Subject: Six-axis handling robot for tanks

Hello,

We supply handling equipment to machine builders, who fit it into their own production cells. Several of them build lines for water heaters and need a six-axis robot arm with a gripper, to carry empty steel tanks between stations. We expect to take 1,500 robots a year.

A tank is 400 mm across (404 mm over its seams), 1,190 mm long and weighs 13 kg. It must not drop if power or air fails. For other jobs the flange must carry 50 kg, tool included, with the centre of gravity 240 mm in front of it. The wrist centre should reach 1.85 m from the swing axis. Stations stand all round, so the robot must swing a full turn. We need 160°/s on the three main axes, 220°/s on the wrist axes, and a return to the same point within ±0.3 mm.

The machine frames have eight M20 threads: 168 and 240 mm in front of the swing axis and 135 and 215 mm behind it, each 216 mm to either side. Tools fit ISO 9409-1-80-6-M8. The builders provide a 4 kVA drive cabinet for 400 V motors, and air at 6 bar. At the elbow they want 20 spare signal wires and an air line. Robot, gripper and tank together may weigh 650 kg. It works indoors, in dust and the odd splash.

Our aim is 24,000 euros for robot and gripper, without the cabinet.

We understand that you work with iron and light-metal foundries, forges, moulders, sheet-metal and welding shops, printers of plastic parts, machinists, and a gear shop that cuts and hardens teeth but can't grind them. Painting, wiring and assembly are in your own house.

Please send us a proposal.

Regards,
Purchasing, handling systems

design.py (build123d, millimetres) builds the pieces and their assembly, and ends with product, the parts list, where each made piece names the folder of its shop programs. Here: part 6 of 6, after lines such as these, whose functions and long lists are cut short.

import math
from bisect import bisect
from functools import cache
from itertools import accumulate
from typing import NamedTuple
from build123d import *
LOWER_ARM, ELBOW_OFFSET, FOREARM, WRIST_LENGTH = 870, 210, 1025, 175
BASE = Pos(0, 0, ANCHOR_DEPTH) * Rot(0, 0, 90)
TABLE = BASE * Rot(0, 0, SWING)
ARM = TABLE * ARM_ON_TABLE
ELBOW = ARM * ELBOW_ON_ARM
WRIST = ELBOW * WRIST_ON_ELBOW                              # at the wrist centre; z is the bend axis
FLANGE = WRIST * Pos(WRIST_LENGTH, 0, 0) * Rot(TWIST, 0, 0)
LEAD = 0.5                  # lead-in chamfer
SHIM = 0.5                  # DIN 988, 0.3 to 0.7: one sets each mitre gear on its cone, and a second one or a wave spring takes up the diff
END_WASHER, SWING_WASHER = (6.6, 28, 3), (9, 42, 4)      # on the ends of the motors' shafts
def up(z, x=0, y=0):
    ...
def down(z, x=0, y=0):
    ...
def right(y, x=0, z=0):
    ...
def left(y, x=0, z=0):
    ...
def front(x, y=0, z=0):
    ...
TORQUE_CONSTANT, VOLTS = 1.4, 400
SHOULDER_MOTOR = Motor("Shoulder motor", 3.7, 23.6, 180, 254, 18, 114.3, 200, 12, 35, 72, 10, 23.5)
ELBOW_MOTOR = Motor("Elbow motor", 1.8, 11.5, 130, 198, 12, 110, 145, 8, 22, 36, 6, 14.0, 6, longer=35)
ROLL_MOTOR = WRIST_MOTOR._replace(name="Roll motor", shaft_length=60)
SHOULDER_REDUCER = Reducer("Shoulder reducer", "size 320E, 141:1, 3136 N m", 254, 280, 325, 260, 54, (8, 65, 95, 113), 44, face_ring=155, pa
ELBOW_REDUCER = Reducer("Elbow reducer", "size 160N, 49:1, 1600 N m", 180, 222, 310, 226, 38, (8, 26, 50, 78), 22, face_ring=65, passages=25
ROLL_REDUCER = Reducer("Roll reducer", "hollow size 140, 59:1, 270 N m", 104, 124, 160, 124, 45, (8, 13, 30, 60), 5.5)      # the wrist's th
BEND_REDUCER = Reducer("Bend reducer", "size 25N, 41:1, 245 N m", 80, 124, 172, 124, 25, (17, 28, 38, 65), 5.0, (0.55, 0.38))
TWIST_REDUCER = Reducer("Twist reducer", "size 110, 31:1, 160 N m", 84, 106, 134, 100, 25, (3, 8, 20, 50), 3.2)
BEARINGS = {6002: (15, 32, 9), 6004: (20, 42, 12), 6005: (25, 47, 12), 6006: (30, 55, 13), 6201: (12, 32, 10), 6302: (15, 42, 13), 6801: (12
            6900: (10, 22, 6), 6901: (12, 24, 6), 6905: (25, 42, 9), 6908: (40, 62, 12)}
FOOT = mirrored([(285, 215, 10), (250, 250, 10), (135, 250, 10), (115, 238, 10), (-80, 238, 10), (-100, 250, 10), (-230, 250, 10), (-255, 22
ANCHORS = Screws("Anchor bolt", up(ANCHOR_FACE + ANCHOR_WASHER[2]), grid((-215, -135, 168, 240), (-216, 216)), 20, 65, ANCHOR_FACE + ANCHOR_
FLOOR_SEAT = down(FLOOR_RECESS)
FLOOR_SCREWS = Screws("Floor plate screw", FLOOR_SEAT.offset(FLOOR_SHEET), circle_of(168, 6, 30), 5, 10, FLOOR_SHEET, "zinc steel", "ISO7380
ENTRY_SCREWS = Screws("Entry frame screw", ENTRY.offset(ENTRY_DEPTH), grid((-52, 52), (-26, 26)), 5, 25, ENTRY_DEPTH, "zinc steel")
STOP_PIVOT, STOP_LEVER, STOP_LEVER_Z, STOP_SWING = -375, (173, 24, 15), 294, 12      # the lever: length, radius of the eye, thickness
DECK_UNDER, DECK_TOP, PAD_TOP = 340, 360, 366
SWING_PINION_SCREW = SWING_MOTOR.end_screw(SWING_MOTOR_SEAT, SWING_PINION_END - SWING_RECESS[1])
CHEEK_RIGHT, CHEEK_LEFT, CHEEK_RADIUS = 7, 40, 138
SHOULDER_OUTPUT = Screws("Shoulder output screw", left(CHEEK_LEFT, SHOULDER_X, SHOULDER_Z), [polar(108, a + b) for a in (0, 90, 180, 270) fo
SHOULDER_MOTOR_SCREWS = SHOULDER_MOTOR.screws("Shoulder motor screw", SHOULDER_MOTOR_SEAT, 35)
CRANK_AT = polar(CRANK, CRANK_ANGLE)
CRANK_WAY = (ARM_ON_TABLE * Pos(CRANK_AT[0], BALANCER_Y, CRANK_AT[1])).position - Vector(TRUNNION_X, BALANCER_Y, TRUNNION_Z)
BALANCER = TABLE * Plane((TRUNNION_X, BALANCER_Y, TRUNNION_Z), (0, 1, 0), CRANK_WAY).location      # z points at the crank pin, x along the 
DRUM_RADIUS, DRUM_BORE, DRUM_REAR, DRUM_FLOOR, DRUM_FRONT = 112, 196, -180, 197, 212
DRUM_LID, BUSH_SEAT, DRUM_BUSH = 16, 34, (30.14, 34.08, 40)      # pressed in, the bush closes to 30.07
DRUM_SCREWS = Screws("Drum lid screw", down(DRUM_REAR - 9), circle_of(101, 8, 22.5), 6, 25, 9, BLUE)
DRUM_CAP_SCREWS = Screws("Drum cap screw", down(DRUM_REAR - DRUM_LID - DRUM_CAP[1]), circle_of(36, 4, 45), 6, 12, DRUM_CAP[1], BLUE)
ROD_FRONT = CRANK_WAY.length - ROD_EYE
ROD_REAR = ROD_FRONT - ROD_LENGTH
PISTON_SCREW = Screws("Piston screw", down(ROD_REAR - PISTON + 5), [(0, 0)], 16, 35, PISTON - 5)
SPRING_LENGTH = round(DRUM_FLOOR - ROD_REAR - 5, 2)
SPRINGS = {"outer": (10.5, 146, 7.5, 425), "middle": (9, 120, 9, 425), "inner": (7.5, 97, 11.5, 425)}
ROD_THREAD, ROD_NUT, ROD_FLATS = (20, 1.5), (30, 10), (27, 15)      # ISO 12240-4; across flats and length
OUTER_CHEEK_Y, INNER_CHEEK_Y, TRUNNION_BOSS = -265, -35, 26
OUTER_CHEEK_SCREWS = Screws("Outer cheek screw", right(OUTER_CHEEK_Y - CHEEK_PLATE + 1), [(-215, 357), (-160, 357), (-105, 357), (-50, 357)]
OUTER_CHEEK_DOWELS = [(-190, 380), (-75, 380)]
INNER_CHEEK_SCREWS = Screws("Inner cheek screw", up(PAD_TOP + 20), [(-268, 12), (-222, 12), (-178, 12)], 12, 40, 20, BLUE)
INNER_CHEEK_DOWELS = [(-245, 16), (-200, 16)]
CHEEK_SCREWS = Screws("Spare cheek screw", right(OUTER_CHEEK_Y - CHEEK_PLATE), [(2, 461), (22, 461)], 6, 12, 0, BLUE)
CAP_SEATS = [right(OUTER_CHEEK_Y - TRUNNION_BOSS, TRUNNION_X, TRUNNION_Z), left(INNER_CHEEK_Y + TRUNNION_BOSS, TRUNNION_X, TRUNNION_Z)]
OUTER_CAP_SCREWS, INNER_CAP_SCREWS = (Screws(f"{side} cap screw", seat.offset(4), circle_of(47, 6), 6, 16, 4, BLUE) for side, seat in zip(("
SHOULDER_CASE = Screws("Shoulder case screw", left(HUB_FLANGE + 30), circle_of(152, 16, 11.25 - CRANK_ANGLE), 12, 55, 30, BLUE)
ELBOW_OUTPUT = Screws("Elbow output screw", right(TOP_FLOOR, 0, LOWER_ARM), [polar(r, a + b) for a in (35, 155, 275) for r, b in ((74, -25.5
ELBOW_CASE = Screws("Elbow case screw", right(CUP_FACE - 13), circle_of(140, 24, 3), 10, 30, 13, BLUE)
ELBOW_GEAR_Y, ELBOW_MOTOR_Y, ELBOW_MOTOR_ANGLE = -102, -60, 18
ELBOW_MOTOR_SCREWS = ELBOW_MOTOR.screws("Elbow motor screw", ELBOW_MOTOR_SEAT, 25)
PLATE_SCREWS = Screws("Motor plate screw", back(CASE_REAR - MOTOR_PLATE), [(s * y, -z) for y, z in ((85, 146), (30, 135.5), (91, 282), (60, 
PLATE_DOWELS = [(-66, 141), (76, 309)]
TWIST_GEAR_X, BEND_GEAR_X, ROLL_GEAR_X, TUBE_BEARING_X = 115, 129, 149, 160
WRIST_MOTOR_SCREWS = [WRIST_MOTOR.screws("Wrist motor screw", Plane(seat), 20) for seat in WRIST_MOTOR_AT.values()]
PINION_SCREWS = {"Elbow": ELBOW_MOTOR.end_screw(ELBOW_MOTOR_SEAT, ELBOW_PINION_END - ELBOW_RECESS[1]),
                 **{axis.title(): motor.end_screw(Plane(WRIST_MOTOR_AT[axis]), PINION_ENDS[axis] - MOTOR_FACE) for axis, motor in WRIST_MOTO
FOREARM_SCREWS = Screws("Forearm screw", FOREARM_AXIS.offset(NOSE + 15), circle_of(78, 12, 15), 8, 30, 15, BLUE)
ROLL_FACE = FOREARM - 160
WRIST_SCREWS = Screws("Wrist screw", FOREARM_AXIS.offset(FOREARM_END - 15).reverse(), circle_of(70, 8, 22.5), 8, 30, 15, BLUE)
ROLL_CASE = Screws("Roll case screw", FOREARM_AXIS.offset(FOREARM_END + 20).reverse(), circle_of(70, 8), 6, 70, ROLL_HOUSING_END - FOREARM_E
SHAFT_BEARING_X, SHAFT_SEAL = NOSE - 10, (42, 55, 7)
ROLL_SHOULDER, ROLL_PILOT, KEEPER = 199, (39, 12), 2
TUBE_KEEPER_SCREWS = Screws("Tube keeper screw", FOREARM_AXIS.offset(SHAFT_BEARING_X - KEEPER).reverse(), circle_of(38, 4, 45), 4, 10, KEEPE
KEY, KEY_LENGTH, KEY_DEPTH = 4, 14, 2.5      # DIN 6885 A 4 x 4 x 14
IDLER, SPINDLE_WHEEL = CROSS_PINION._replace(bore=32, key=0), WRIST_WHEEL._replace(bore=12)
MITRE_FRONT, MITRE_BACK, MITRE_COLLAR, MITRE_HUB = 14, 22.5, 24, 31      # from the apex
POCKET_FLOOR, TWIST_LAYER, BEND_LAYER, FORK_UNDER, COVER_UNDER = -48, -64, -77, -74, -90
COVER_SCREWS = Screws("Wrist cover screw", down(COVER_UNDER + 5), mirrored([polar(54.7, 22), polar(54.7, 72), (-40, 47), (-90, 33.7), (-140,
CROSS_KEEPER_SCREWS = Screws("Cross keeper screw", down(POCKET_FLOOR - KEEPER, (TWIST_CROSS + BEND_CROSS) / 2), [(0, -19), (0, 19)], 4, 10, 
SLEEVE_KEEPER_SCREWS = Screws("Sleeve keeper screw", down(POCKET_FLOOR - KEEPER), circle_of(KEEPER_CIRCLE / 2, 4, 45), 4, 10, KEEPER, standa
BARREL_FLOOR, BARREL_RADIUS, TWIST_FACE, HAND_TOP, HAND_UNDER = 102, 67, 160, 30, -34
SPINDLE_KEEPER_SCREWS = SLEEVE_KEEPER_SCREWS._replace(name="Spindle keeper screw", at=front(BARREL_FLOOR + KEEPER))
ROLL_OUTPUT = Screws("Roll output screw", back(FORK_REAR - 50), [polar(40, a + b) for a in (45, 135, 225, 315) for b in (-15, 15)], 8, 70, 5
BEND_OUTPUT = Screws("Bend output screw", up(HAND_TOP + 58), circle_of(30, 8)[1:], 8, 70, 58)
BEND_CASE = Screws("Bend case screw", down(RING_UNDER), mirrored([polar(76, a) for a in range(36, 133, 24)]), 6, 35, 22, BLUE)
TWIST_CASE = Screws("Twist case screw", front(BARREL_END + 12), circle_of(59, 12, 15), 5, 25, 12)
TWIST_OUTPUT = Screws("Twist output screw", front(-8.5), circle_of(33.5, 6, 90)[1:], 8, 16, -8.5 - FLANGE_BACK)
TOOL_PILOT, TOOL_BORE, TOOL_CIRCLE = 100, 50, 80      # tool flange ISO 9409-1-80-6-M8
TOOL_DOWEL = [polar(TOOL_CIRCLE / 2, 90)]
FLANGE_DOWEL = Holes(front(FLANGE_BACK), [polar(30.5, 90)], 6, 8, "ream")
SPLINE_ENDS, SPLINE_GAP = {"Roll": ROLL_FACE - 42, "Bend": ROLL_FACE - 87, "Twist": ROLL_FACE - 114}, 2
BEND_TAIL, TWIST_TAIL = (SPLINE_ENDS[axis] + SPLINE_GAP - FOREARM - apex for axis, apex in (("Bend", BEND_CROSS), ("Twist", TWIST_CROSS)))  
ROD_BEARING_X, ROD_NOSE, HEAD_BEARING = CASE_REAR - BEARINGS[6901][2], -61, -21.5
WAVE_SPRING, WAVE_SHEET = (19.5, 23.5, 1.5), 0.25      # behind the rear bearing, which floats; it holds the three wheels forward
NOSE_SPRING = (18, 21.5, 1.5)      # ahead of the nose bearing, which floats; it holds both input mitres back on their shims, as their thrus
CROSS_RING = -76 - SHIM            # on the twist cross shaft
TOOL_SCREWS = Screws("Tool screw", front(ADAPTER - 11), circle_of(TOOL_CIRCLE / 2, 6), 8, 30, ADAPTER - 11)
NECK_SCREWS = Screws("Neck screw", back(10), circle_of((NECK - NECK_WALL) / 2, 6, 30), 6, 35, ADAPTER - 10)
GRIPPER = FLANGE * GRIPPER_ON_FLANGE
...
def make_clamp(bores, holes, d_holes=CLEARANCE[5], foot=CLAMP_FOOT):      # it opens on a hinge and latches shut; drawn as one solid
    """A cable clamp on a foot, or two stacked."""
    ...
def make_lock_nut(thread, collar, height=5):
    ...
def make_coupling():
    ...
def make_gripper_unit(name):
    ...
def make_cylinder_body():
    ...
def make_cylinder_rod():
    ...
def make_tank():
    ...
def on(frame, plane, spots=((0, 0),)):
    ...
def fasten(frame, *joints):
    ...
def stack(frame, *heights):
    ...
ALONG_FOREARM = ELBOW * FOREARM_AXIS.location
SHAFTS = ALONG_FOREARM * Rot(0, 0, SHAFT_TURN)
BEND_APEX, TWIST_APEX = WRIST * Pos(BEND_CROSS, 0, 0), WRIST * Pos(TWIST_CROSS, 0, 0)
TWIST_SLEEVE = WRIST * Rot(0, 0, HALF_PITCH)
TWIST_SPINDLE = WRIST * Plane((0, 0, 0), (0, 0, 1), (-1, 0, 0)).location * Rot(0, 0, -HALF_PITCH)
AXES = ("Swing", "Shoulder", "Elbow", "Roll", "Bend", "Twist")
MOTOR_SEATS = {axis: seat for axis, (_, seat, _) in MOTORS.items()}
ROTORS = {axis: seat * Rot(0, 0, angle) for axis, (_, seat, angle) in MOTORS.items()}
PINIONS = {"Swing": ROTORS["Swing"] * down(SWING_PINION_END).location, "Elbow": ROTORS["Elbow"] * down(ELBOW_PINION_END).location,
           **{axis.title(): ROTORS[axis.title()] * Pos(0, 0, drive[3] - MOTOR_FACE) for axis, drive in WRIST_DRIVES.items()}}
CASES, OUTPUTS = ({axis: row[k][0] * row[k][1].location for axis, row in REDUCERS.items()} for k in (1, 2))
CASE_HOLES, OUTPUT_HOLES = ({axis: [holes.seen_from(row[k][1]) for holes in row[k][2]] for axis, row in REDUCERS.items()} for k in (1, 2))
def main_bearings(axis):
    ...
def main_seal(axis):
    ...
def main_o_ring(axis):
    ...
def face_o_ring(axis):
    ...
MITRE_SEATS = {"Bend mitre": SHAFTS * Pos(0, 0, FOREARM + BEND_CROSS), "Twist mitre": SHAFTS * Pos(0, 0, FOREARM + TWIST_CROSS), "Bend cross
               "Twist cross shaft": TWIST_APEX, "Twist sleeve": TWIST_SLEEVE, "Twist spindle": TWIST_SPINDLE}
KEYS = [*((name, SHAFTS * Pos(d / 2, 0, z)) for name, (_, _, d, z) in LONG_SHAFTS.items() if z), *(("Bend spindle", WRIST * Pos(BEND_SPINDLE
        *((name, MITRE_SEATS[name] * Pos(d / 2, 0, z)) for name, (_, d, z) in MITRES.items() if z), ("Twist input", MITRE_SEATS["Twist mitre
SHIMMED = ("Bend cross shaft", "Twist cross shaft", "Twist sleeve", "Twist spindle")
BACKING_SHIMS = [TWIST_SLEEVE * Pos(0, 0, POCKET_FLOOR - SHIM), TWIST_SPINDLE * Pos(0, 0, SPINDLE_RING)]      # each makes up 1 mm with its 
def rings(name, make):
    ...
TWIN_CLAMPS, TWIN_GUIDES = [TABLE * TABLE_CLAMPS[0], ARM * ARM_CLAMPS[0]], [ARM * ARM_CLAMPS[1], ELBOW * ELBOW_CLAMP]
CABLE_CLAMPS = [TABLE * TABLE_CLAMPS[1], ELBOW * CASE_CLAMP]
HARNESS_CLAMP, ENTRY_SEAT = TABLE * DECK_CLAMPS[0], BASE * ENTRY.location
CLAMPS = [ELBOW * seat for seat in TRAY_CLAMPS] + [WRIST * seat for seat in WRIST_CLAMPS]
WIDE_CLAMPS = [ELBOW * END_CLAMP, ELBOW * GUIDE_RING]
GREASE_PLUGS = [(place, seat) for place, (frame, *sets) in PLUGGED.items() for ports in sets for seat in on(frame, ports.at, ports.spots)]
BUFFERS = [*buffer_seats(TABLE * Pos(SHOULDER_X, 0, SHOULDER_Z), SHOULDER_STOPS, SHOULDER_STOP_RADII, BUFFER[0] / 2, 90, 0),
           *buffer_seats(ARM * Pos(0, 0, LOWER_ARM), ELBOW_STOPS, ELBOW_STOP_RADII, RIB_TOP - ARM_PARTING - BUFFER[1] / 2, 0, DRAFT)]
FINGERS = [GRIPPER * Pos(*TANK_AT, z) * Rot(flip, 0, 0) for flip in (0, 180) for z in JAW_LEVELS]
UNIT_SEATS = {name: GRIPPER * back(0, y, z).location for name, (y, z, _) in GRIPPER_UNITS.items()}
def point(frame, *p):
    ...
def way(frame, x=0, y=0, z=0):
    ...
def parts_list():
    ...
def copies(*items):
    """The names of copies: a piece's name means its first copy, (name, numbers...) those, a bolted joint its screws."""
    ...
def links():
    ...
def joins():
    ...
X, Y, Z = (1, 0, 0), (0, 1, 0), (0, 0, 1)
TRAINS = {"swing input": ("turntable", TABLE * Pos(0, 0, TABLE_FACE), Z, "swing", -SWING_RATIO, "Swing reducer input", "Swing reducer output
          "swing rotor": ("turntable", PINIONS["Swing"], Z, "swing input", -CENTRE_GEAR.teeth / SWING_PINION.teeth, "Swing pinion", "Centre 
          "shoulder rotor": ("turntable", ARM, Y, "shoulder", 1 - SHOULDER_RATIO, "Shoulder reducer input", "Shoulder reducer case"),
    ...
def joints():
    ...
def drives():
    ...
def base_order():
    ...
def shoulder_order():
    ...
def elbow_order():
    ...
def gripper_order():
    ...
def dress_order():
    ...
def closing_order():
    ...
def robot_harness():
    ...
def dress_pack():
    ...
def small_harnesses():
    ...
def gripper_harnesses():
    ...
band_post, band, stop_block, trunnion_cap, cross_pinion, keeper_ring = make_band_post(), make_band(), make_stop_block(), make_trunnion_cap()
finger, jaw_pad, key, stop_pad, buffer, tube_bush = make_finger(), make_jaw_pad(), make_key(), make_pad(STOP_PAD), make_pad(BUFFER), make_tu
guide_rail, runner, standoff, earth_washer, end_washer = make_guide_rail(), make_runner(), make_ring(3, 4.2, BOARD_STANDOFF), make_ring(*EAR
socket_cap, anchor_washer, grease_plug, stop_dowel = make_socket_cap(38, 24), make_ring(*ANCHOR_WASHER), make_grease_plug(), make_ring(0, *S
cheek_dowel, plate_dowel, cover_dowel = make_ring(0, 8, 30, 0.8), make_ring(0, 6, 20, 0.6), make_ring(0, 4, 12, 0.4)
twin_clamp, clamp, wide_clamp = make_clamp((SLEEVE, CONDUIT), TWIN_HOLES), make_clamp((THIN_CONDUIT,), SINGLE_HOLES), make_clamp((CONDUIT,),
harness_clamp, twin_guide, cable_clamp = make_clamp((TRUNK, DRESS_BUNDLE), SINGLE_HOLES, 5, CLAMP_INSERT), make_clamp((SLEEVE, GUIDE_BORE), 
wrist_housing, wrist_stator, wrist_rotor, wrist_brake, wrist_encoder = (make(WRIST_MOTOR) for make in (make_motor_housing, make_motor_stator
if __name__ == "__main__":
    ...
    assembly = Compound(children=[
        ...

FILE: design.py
        TABLE * SWING_PINION_SCREW.at.offset(-SWING_WASHER[2]).location * make_ring(*SWING_WASHER),  # Swing pinion washer-1
        *fasten(TABLE, SWING_PINION_SCREW),  # Swing pinion screw
        *[seat * grease_plug for _, seat in GREASE_PLUGS],  # Grease plug

        CASES["Shoulder"] * make_reducer_case(SHOULDER_REDUCER, CASE_HOLES["Shoulder"]),  # Shoulder reducer case-1
        OUTPUTS["Shoulder"] * make_reducer_output(SHOULDER_REDUCER, OUTPUT_HOLES["Shoulder"]),  # Shoulder reducer output-1
        *main_bearings("Shoulder"),  # Shoulder reducer bearing
        main_seal("Shoulder"),  # Shoulder reducer seal-1
        main_o_ring("Shoulder"),  # Shoulder O-ring-1
        face_o_ring("Shoulder"),  # Shoulder face O-ring-1
        ROTORS["Shoulder"] * down(CHEEK_LEFT - CHEEK_RIGHT).location * make_input_sleeve(SHOULDER_REDUCER, SHOULDER_MOTOR.shaft, SHOULDER_MOTOR.key),  # Shoulder reducer input-1
        *fasten(TABLE, SHOULDER_OUTPUT),  # Shoulder output screw
        *fasten(ARM, SHOULDER_CASE),  # Shoulder case screw
        MOTOR_SEATS["Shoulder"] * make_motor_housing(SHOULDER_MOTOR),  # Shoulder motor housing-1
        MOTOR_SEATS["Shoulder"] * make_motor_stator(SHOULDER_MOTOR),  # Shoulder motor stator-1
        ROTORS["Shoulder"] * make_motor_rotor(SHOULDER_MOTOR),  # Shoulder motor rotor-1
        MOTOR_SEATS["Shoulder"] * make_motor_brake(SHOULDER_MOTOR),  # Shoulder motor brake-1
        MOTOR_SEATS["Shoulder"] * make_motor_encoder(SHOULDER_MOTOR),  # Shoulder motor encoder-1
        *fasten(TABLE, SHOULDER_MOTOR_SCREWS),  # Shoulder motor screw
        *[seat * buffer for seat in BUFFERS],  # Buffer
        ARM * make_lower_arm(),  # Lower arm-1

        TABLE * make_outer_cheek(),  # Outer cheek-1
        *[seat * cheek_dowel for seat in on(TABLE, right(OUTER_CHEEK_Y + 12), OUTER_CHEEK_DOWELS) + on(TABLE, up(PAD_TOP - 12), INNER_CHEEK_DOWELS)],  # Cheek dowel
        *fasten(TABLE, OUTER_CHEEK_SCREWS),  # Outer cheek screw
        *fasten(TABLE, CHEEK_SCREWS),  # Spare cheek screw
        TABLE * make_inner_cheek(),  # Inner cheek-1
        *fasten(TABLE, INNER_CHEEK_SCREWS),  # Inner cheek screw
        *[TABLE * seat.location * trunnion_cap for seat in CAP_SEATS],  # Trunnion cap
        *fasten(TABLE, OUTER_CAP_SCREWS),  # Outer cap screw
        *fasten(TABLE, INNER_CAP_SCREWS),  # Inner cap screw
        BALANCER * make_balancer_drum(),  # Balancer drum-1
        BALANCER * Pos(0, 0, DRUM_FRONT - 2 - DRUM_BUSH[2]) * make_ring(*DRUM_BUSH, 0.3),  # Rod bush-1
        BALANCER * Pos(0, 0, ROD_REAR) * make_balancer_rod(),  # Balancer rod-1
        BALANCER * Pos(0, 0, ROD_REAR) * make_piston(),  # Spring plate-1
        *fasten(BALANCER, PISTON_SCREW),  # Piston screw
        BALANCER * Pos(0, 0, ROD_REAR + 5) * make_spring("outer"),  # Outer spring-1
        BALANCER * Pos(0, 0, ROD_REAR + 5) * make_spring("middle"),  # Middle spring-1
        BALANCER * Pos(0, 0, ROD_REAR + 5) * make_spring("inner"),  # Inner spring-1
        BALANCER * DRUM_LID_SEAT.location * make_drum_lid(),  # Drum lid-1
        *fasten(BALANCER, DRUM_SCREWS),  # Drum lid screw
        BALANCER * DRUM_LID_SEAT.offset(DRUM_LID).location * make_drum_cap(),  # Drum cap-1
        *fasten(BALANCER, DRUM_CAP_SCREWS),  # Drum cap screw
        BALANCER * Pos(0, 0, CRANK_WAY.length) * make_rod_end(),  # Rod end-1
        BALANCER * Pos(0, 0, ROD_FRONT + ROD_NUT[1]) * Rot(0, 0, 30) * make_lock_nut(ROD_THREAD[0], ROD_NUT[0] / math.cos(math.pi / 6), ROD_NUT[1]),  # Rod nut-1
        ARM * right(EAR_FACE, *CRANK_AT).location * make_crank_pin(),  # Crank pin-1
        ARM * PIN_LOCK.offset(PIN_GROOVE + 16).location * make_set_screw(5, 16),  # Crank set screw-1

        CASES["Elbow"] * make_reducer_case(ELBOW_REDUCER, CASE_HOLES["Elbow"]),  # Elbow reducer case-1
        OUTPUTS["Elbow"] * make_reducer_output(ELBOW_REDUCER, OUTPUT_HOLES["Elbow"]),  # Elbow reducer output-1
        *main_bearings("Elbow"),  # Elbow reducer bearing
        main_seal("Elbow"),  # Elbow reducer seal-1
        main_o_ring("Elbow"),  # Elbow O-ring-1
        face_o_ring("Elbow"),  # Elbow face O-ring-1
        CASES["Elbow"] * make_elbow_input(),  # Elbow reducer input-1
        *fasten(ARM, ELBOW_OUTPUT),  # Elbow output screw
        *fasten(ELBOW, ELBOW_CASE),  # Elbow case screw
        ELBOW * left(ELBOW_GEAR_Y).location * make_gear("Elbow wheel"),  # Elbow wheel-1
        PINIONS["Elbow"] * make_gear("Elbow pinion"),  # Elbow pinion-1
        MOTOR_SEATS["Elbow"] * make_motor_housing(ELBOW_MOTOR),  # Elbow motor housing-1
        MOTOR_SEATS["Elbow"] * make_motor_stator(ELBOW_MOTOR),  # Elbow motor stator-1
        ROTORS["Elbow"] * make_motor_rotor(ELBOW_MOTOR),  # Elbow motor rotor-1
        MOTOR_SEATS["Elbow"] * make_motor_brake(ELBOW_MOTOR),  # Elbow motor brake-1
        MOTOR_SEATS["Elbow"] * make_motor_encoder(ELBOW_MOTOR),  # Elbow motor encoder-1
        *fasten(ELBOW, ELBOW_MOTOR_SCREWS),  # Elbow motor screw
        ELBOW * make_elbow_housing(),  # Elbow housing-1

        ELBOW * make_motor_plate(),  # Motor plate-1
        *[seat * plate_dowel for seat in on(ELBOW, PLATE_FRONT.offset(-10), PLATE_DOWELS)],  # Plate dowel
        *fasten(ELBOW, PLATE_SCREWS),  # Motor plate screw
        MOTOR_SEATS["Roll"] * make_motor_housing(ROLL_MOTOR),  # Roll motor housing-1
        MOTOR_SEATS["Roll"] * make_motor_stator(ROLL_MOTOR),  # Roll motor stator-1
        ROTORS["Roll"] * make_motor_rotor(ROLL_MOTOR),  # Roll motor rotor-1
        MOTOR_SEATS["Roll"] * make_motor_brake(ROLL_MOTOR),  # Roll motor brake-1
        MOTOR_SEATS["Roll"] * make_motor_encoder(ROLL_MOTOR),  # Roll motor encoder-1
        *[MOTOR_SEATS[axis] * wrist_housing for axis in AXES[4:]],  # Wrist motor housing
        *[MOTOR_SEATS[axis] * wrist_stator for axis in AXES[4:]],  # Wrist motor stator
        *[ROTORS[axis] * wrist_rotor for axis in AXES[4:]],  # Wrist motor rotor
        *[MOTOR_SEATS[axis] * wrist_brake for axis in AXES[4:]],  # Wrist motor brake
        *[MOTOR_SEATS[axis] * wrist_encoder for axis in AXES[4:]],  # Wrist motor encoder
        *fasten(ELBOW, *WRIST_MOTOR_SCREWS),  # Wrist motor screw
        PINIONS["Roll"] * make_gear("Roll pinion"),  # Roll pinion-1
        PINIONS["Bend"] * make_gear("Bend pinion"),  # Bend pinion-1
        PINIONS["Twist"] * make_gear("Twist pinion"),  # Twist pinion-1
        *[ELBOW * screws.at.offset(-END_WASHER[2]).location * end_washer for screws in PINION_SCREWS.values()],  # Pinion washer
        *fasten(ELBOW, *PINION_SCREWS.values()),  # Pinion screw
        SHAFTS * Pos(0, 0, ROLL_GEAR_X) * make_gear("Roll wheel"),  # Roll wheel-1
        SHAFTS * Pos(0, 0, BEND_GEAR_X) * make_gear("Bend wheel"),  # Bend wheel-1
        SHAFTS * Pos(0, 0, TWIST_GEAR_X) * make_gear("Twist wheel"),  # Twist wheel-1
        SHAFTS * Pos(0, 0, ROD_BEARING_X - WAVE_SPRING[2]) * make_wave_spring(*WAVE_SPRING),  # Wave spring-1
        SHAFTS * Pos(0, 0, ROD_BEARING_X) * make_retaining_ring(12),  # Rod ring-1
        SHAFTS * Pos(0, 0, SHAFT_BEARING_X) * make_retaining_ring(40),  # Roll tube ring-1
        SHAFTS * make_long_shaft("Roll tube"),  # Roll tube-1
        SHAFTS * make_long_shaft("Bend tube"),  # Bend tube-1
        SHAFTS * make_long_shaft("Twist rod"),  # Twist rod-1
        SHAFTS * Pos(0, 0, SPLINE_ENDS["Bend"]) * make_spline_coupling("Bend"),  # Bend coupling-1
        SHAFTS * Pos(0, 0, SPLINE_ENDS["Twist"]) * make_spline_coupling("Twist"),  # Twist coupling-1
        *[seat * key for _, seat in KEYS],  # Key
        ALONG_FOREARM * make_forearm(),  # Forearm-1
        ALONG_FOREARM * Pos(0, 0, SEAL_X) * make_seal(*SHAFT_SEAL),  # Shaft seal-1
        ALONG_FOREARM * Pos(0, 0, SHAFT_BEARING_X - KEEPER) * make_tube_keeper(),  # Tube keeper-1
        *fasten(ELBOW, TUBE_KEEPER_SCREWS),  # Tube keeper screw
        *fasten(ELBOW, FOREARM_SCREWS),  # Forearm screw

        ALONG_FOREARM * make_roll_housing(),  # Roll housing-1
        *fasten(ELBOW, WRIST_SCREWS),  # Wrist screw
        ELBOW * MARK_SEAT * make_roll_mark(),  # Roll mark-1
        *fasten(ELBOW, MARK_SCREWS),  # Roll mark screw
        CASES["Roll"] * make_reducer_case(ROLL_REDUCER, CASE_HOLES["Roll"]),  # Roll reducer case-1
        OUTPUTS["Roll"] * make_reducer_output(ROLL_REDUCER, OUTPUT_HOLES["Roll"]),  # Roll reducer output-1
        *main_bearings("Roll"),  # Roll reducer bearing
        main_seal("Roll"),  # Roll reducer seal-1
        SHAFTS * Pos(0, 0, ROLL_FACE) * make_roll_input(),  # Roll reducer input-1
        SHAFTS * Pos(0, 0, SPLINE_ENDS["Roll"] + 2 * SPLINE_GAP) * make_needle_bearing("Bend"),  # Bend needle bearing-1
        SHAFTS * Pos(0, 0, ROLL_FACE) * make_retaining_ring(25),  # Bend input ring-1
        MITRE_SEATS["Bend mitre"] * Pos(0, 0, INPUT_COLLAR - SHIM) * make_shim(25),  # Bend mitre shim-1
        MITRE_SEATS["Bend mitre"] * Pos(0, 0, BEND_TAIL + LEAD) * make_needle_bearing("Twist"),  # Twist needle bearing-1
        MITRE_SEATS["Twist mitre"] * make_twist_input(),  # Twist input-1
        MITRE_SEATS["Twist mitre"] * Pos(0, 0, TWIST_COLLAR[1]) * make_shim(12),  # Twist mitre shim-1
        *[MITRE_SEATS[shaft] * Pos(0, 0, -MITRE_COLLAR) * make_shim(20) for shaft in SHIMMED],  # Mitre shim
        *[seat * make_shim(20) for seat in BACKING_SHIMS],  # Backing shim
        TWIST_APEX * Pos(0, 0, CROSS_RING) * make_shim(15),  # Cross shaft shim-1
        SHAFTS * Pos(0, 0, FOREARM + ROD_NOSE + BEARINGS[6900][2]) * make_wave_spring(*NOSE_SPRING),  # Nose wave spring-1
        TWIST_SPINDLE * Pos(0, 0, SPINDLE_SHOULDER - SHIM) * make_shim(15),  # Spindle shim-1
        *fasten(ELBOW, ROLL_CASE),  # Roll case screw
        *fasten(WRIST, ROLL_OUTPUT),  # Roll output screw
        WRIST * make_fork(),  # Wrist fork-1
        MITRE_SEATS["Bend mitre"] * make_mitre("Bend mitre"),  # Bend mitre-1
        MITRE_SEATS["Twist mitre"] * make_mitre("Twist mitre"),  # Twist mitre-1
        MITRE_SEATS["Bend cross shaft"] * make_mitre("Bend cross shaft"),  # Bend cross shaft-1
        MITRE_SEATS["Twist cross shaft"] * make_mitre("Twist cross shaft"),  # Twist cross shaft-1
        MITRE_SEATS["Twist sleeve"] * make_mitre("Twist sleeve"),  # Twist sleeve-1
        MITRE_SEATS["Twist spindle"] * make_mitre("Twist spindle"),  # Twist spindle-1
        *[seat * cross_pinion for seat in stack(BEND_APEX, BEND_LAYER) + stack(TWIST_APEX, TWIST_LAYER)],  # Cross pinion
        TWIST_APEX * down(BEND_LAYER + IDLER.width).location * Rot(0, 0, 180 / IDLER.teeth) * make_gear("Idler"),  # Idler-1
        *[seat * make_retaining_ring(15) for seat in stack(BEND_APEX, -80) + stack(TWIST_APEX, CROSS_RING)],  # Cross shaft ring
        WRIST * make_cross_keeper(),  # Cross keeper-1
        *fasten(WRIST, CROSS_KEEPER_SCREWS),  # Cross keeper screw
        TWIST_SLEEVE * Pos(0, 0, TWIST_LAYER) * make_gear("Sleeve wheel"),  # Sleeve wheel-1
        *[seat * make_retaining_ring(20) for seat in stack(TWIST_SLEEVE, TWIST_LAYER) + stack(TWIST_SPINDLE, SPINDLE_RING)],  # Sleeve ring
        WRIST * Pos(0, 0, BEND_LAYER) * make_gear("Spindle wheel"),  # Spindle wheel-1
        WRIST * make_bend_spindle(),  # Bend spindle-1
        WRIST * make_wrist_cover(),  # Wrist cover-1
        *[seat * cover_dowel for seat in on(WRIST, COVER_PINS.at.offset(-6), COVER_PINS.spots)],  # Cover dowel
        *fasten(WRIST, COVER_SCREWS),  # Wrist cover screw
        CASES["Bend"] * make_reducer_case(BEND_REDUCER, CASE_HOLES["Bend"]),  # Bend reducer case-1
        OUTPUTS["Bend"] * make_reducer_output(BEND_REDUCER, OUTPUT_HOLES["Bend"]),  # Bend reducer output-1
        *main_bearings("Bend"),  # Bend reducer bearing
        main_seal("Bend"),  # Bend reducer seal-1
        CASES["Bend"] * make_input_sleeve(BEND_REDUCER, BEND_SPINDLE[0] + 0.03, KEY),  # Bend reducer input-1
        *fasten(WRIST, BEND_OUTPUT),  # Bend output screw
        WRIST * make_bend_cap(),  # Bend cap-1
        *fasten(WRIST, BEND_CASE),  # Bend case screw
        WRIST * make_bend_housing(),  # Bend housing-1
        *[WRIST * plane.location * keeper_ring for plane in (down(POCKET_FLOOR), front(BARREL_FLOOR))],  # Keeper ring
        *fasten(WRIST, SLEEVE_KEEPER_SCREWS),  # Sleeve keeper screw
        *fasten(WRIST, SPINDLE_KEEPER_SCREWS),  # Spindle keeper screw
        CASES["Twist"] * make_reducer_case(TWIST_REDUCER, CASE_HOLES["Twist"]),  # Twist reducer case-1
        OUTPUTS["Twist"] * make_reducer_output(TWIST_REDUCER, OUTPUT_HOLES["Twist"]),  # Twist reducer output-1
        *main_bearings("Twist"),  # Twist reducer bearing
        main_seal("Twist"),  # Twist reducer seal-1
        TWIST_SPINDLE * down(-TWIST_FACE).location * make_input_sleeve(TWIST_REDUCER, MITRES["Twist spindle"][1], KEY),  # Twist reducer input-1
        *fasten(WRIST, TWIST_CASE),  # Twist case screw
        FLANGE * front(0).location * make_tool_flange(),  # Tool flange-1
        on(FLANGE, FLANGE_DOWEL.at.offset(-7), FLANGE_DOWEL.spots)[0] * make_ring(0, 6, 14, 0.6),  # Flange dowel-1
        *fasten(FLANGE, TWIST_OUTPUT),  # Twist output screw

        *rings("Trunnion bearing", make_inner_ring),  # Trunnion bearing inner
        *rings("Trunnion bearing", make_outer_ring),  # Trunnion bearing outer
        *rings("Roll tube bearing", make_inner_ring),  # Roll tube bearing inner
        *rings("Roll tube bearing", make_outer_ring),  # Roll tube bearing outer
        *rings("Rear tube bearing", make_inner_ring),  # Rear tube bearing inner
        *rings("Rear tube bearing", make_outer_ring),  # Rear tube bearing outer
        *rings("Bend wheel bearing", make_inner_ring),  # Bend wheel bearing inner
        *rings("Bend wheel bearing", make_outer_ring),  # Bend wheel bearing outer
        *rings("Bend input bearing", make_inner_ring),  # Bend input bearing inner
        *rings("Bend input bearing", make_outer_ring),  # Bend input bearing outer
        *rings("Rear rod bearing", make_inner_ring),  # Rear rod bearing inner
        *rings("Rear rod bearing", make_outer_ring),  # Rear rod bearing outer
        *rings("Twist input bearing", make_inner_ring),  # Twist input bearing inner
        *rings("Twist input bearing", make_outer_ring),  # Twist input bearing outer
        *rings("Twist nose bearing", make_inner_ring),  # Twist nose bearing inner
        *rings("Twist nose bearing", make_outer_ring),  # Twist nose bearing outer
        *rings("Bend cross bearing", make_inner_ring),  # Bend cross bearing inner
        *rings("Bend cross bearing", make_outer_ring),  # Bend cross bearing outer
        *rings("Twist cross bearing", make_inner_ring),  # Twist cross bearing inner
        *rings("Twist cross bearing", make_outer_ring),  # Twist cross bearing outer
        *rings("Idler bearing", make_inner_ring),  # Idler bearing inner
        *rings("Idler bearing", make_outer_ring),  # Idler bearing outer
        *rings("Sleeve bearing", make_inner_ring),  # Sleeve bearing inner
        *rings("Sleeve bearing", make_outer_ring),  # Sleeve bearing outer
        *rings("Twist spindle bearing", make_inner_ring),  # Twist spindle bearing inner
        *rings("Twist spindle bearing", make_outer_ring),  # Twist spindle bearing outer
        *rings("Twist tail bearing", make_inner_ring),  # Twist tail bearing inner
        *rings("Twist tail bearing", make_outer_ring),  # Twist tail bearing outer
        *rings("Bend spindle bearing", make_inner_ring),  # Bend spindle bearing inner
        *rings("Bend spindle bearing", make_outer_ring),  # Bend spindle bearing outer
        *rings("Support bearing", make_inner_ring),  # Support bearing inner
        *rings("Support bearing", make_outer_ring),  # Support bearing outer

        FLANGE * front(0).location * make_tool_adapter(),  # Tool adapter-1
        on(FLANGE, front(-12), TOOL_DOWEL)[0] * make_ring(0, 8, 24, 0.8),  # Tool dowel-1
        *fasten(FLANGE, TOOL_SCREWS),  # Tool screw
        FLANGE * make_gripper_neck(),  # Gripper neck-1

        *fasten(FLANGE, NECK_SCREWS),  # Neck screw
        *[seat * plate_dowel for frame, holes in ((FLANGE, NECK_DOWELS), (GRIPPER, MITRE_DOWELS)) for seat in on(frame, holes.at.offset(-10), holes.spots)],  # Neck dowel
        GRIPPER * make_gripper_plate(),  # Gripper plate-1
        *fasten(GRIPPER, GRIPPER_SCREWS),  # Gripper screw
        GRIPPER * make_jaw_block(),  # Jaw block-1
        *fasten(GRIPPER, JAW_BLOCK_SCREWS),  # Jaw block screw
        GRIPPER * make_cylinder_body(),  # Cylinder body-1
        GRIPPER * make_cylinder_rod(),  # Cylinder rod-1
        *fasten(GRIPPER, ROD_SCREW),  # Cylinder rod screw
        *[seat * guide_rail for seat in stack(GRIPPER, *RAIL_LEVELS)],  # Guide rail
        *fasten(GRIPPER, GUIDE_RAIL_SCREWS),  # Guide rail screw
        *[seat * runner for seat in stack(GRIPPER, *RAIL_LEVELS)],  # Runner
        GRIPPER * make_jaw_carriage(),  # Jaw carriage-1
        *fasten(GRIPPER, CARRIAGE_SCREWS),  # Carriage screw
        *fasten(GRIPPER, CYLINDER_SCREWS),  # Cylinder screw
        *[seat * finger for seat in FINGERS],  # Finger
        *fasten(GRIPPER, FINGER_SCREWS[0]),  # Fixed finger screw
        *fasten(GRIPPER, FINGER_SCREWS[1]),  # Moving finger screw
        *[seat * Rot(0, 0, a) * left(TANK_RADIUS).location * jaw_pad for seat in FINGERS for a in (-JAW_ANGLE, JAW_ANGLE)],  # Jaw pad
        UNIT_SEATS["Pressure switch"] * make_gripper_unit("Pressure switch"),  # Pressure switch-1
        UNIT_SEATS["Valve"] * make_gripper_unit("Valve"),  # Valve-1
        UNIT_SEATS["Sensor box"] * make_gripper_unit("Sensor box"),  # Sensor box-1
        *fasten(GRIPPER, UNIT_SCREWS),  # Unit screw
        GRIPPER * Pos(*TANK_AT) * make_tank(),  # Tank-1

        TABLE * make_flat_bracket("Table bracket"),  # Table bracket-1
        *fasten(TABLE, TABLE_BRACKET_SCREWS),  # Table bracket screw
        ARM * make_flat_bracket("Lower arm plate"),  # Lower arm plate-1
        ARM * make_flat_bracket("Upper arm plate"),  # Upper arm plate-1
        *fasten(ARM, ARM_PLATE_SCREWS),  # Arm plate screw
        ELBOW * make_bent_bracket("Elbow bracket"),  # Elbow bracket-1
        *fasten(ELBOW, ELBOW_BRACKET_SCREWS),  # Elbow bracket screw
        ELBOW * make_bent_bracket("Guide bracket"),  # Guide bracket-1
        *fasten(ELBOW, GUIDE_SCREWS),  # Guide bracket screw
        ELBOW * make_flat_bracket("Tray"),  # Tray-1
        *fasten(ELBOW, TRAY_SCREWS),  # Tray screw
        ELBOW * OUTRIGGER_SEAT * make_bent_bracket("Outrigger"),  # Outrigger-1
        *fasten(ELBOW, OUTRIGGER_SCREWS),  # Outrigger screw
        ELBOW * make_coupling(),  # Coupling-1
        *fasten(ELBOW, COUPLING_SCREWS),  # Coupling screw
        WRIST * make_flat_bracket("Wrist rail"),  # Wrist rail-1
        *fasten(WRIST, RAIL_SCREWS),  # Rail screw
        WRIST * make_bent_bracket("Long hanger"),  # Long hanger-1
        WRIST * make_bent_bracket("Short hanger"),  # Short hanger-1
        *fasten(WRIST, HANGER_SCREWS),  # Hanger screw
        *[seat * twin_clamp for seat in TWIN_CLAMPS],  # Twin clamp
        *[seat * clamp for seat in CLAMPS],  # Clamp
        GRIPPER * GRIPPER_CLAMP * make_clamp((DRESS_BUNDLE,), SINGLE_HOLES),  # Gripper clamp-1
        *[seat * twin_guide for seat in TWIN_GUIDES],  # Twin guide
        *[seat * cable_clamp for seat in CABLE_CLAMPS],  # Cable clamp
        HARNESS_CLAMP * harness_clamp,  # Harness clamp-1
        BASE * FLOOR_SEAT.location * make_floor_plate(),  # Floor plate-1
        *fasten(BASE, FLOOR_SCREWS),  # Floor plate screw
        ENTRY_SEAT * make_entry_frame(),  # Entry frame-1
        *fasten(BASE, ENTRY_SCREWS),  # Entry frame screw
        *[seat * wide_clamp for seat in WIDE_CLAMPS],  # Wide clamp
        *fasten(TABLE, TABLE_CLAMP_SCREWS),  # Table clamp screw
        *fasten(TABLE, DECK_CLAMP_SCREWS),  # Deck clamp screw
        *fasten(ARM, ARM_CLAMP_SCREWS),  # Arm clamp screw
        *fasten(ELBOW, ELBOW_CLAMP_SCREWS),  # Elbow clamp screw
        *fasten(ELBOW, END_CLAMP_SCREWS),  # End clamp screw
        *fasten(ELBOW, TRAY_CLAMP_SCREWS),  # Tray clamp screw
        *fasten(ELBOW, CASE_CLAMP_SCREWS),  # Case clamp screw
        *fasten(ELBOW, GUIDE_RING_SCREWS),  # Guide ring screw
        *fasten(WRIST, WRIST_CLAMP_SCREWS),  # Wrist clamp screw
        *fasten(GRIPPER, GRIPPER_CLAMP_SCREWS),  # Gripper clamp screw
    ])
    product = {
        "name": "Six-axis handling robot, 50 kg",
        "yearly": 1500,
        "pieces": parts_list(),
        "bodies": links(),
        "joins": joins(),
        "joints": joints(),
        "drives": drives(),
        "couples": [{"follows": name, "drive": row[3], "ratio": row[4], "between": copies(*row[5:]), **({"unit": True} if "reducer" in row[5] else {})} for name, row in TRAINS.items()],
        "loops": [{"between": ["rod", "lower arm"], "at": point(BALANCER, 0, 0, CRANK_WAY.length), "axis": way(ARM, *Y)}],
        "stops": [{"joint": "trailing stop", "at": side * STOP_SWING, "between": copies("Stop lever", ("Stop pad", k))} for k, side in enumerate((1, -1), 1)],
        "followers": [{"joint": "trailing stop", "between": copies("Stop lever", "Turntable"), "pushed": True}],
        "springs": [{"copy": f"{which.title()} spring-1", "from": ["drum", point(BALANCER, 0, 0, DRUM_FLOOR)], "to": ["rod", point(BALANCER, 0, 0, DRUM_FLOOR - SPRING_LENGTH)]} for which in SPRINGS],
        "tools": [{"on": "Tool flange-1", "at": point(FLANGE), "payload_kg": 50}],      # the gripper's 20 kg are part of it
        "order": base_order() + shoulder_order() + elbow_order() + gripper_order() + dress_order() + closing_order(),
        "harnesses": [robot_harness(), *dress_pack(), *small_harnesses(), *gripper_harnesses()],
        "show": [{"move": {"swing": 60, "shoulder": 50, "elbow": 35}, "seconds": 1.5}, {"move": {"roll": 90, "bend": 42, "twist": 20}, "seconds": 1.2}, {"move": {"shoulder": 75, "elbow": 45}, "seconds": 0.8},
                 {"move": {"grip": JAW_STROKE - JAW_RESERVE}, "seconds": 0.5}, {"move": {"grip": 0}, "seconds": 0.5},
                 {"move": {"swing": 0, "shoulder": 0, "elbow": 0, "roll": 0, "bend": 0, "twist": 0}, "seconds": 2}],
        "stands": False, "mounted": copies("Base", ANCHORS), "part_of": "robot cell", "edge": [0, -1, 3 - min(corner[0] for corner in FOOT)],
        "spec": {"volts": VOLTS, "watts": 4000, "mates": [["Tool flange-1", f"PCD {TOOL_CIRCLE}"]],
                 "grams": 585000},
    }
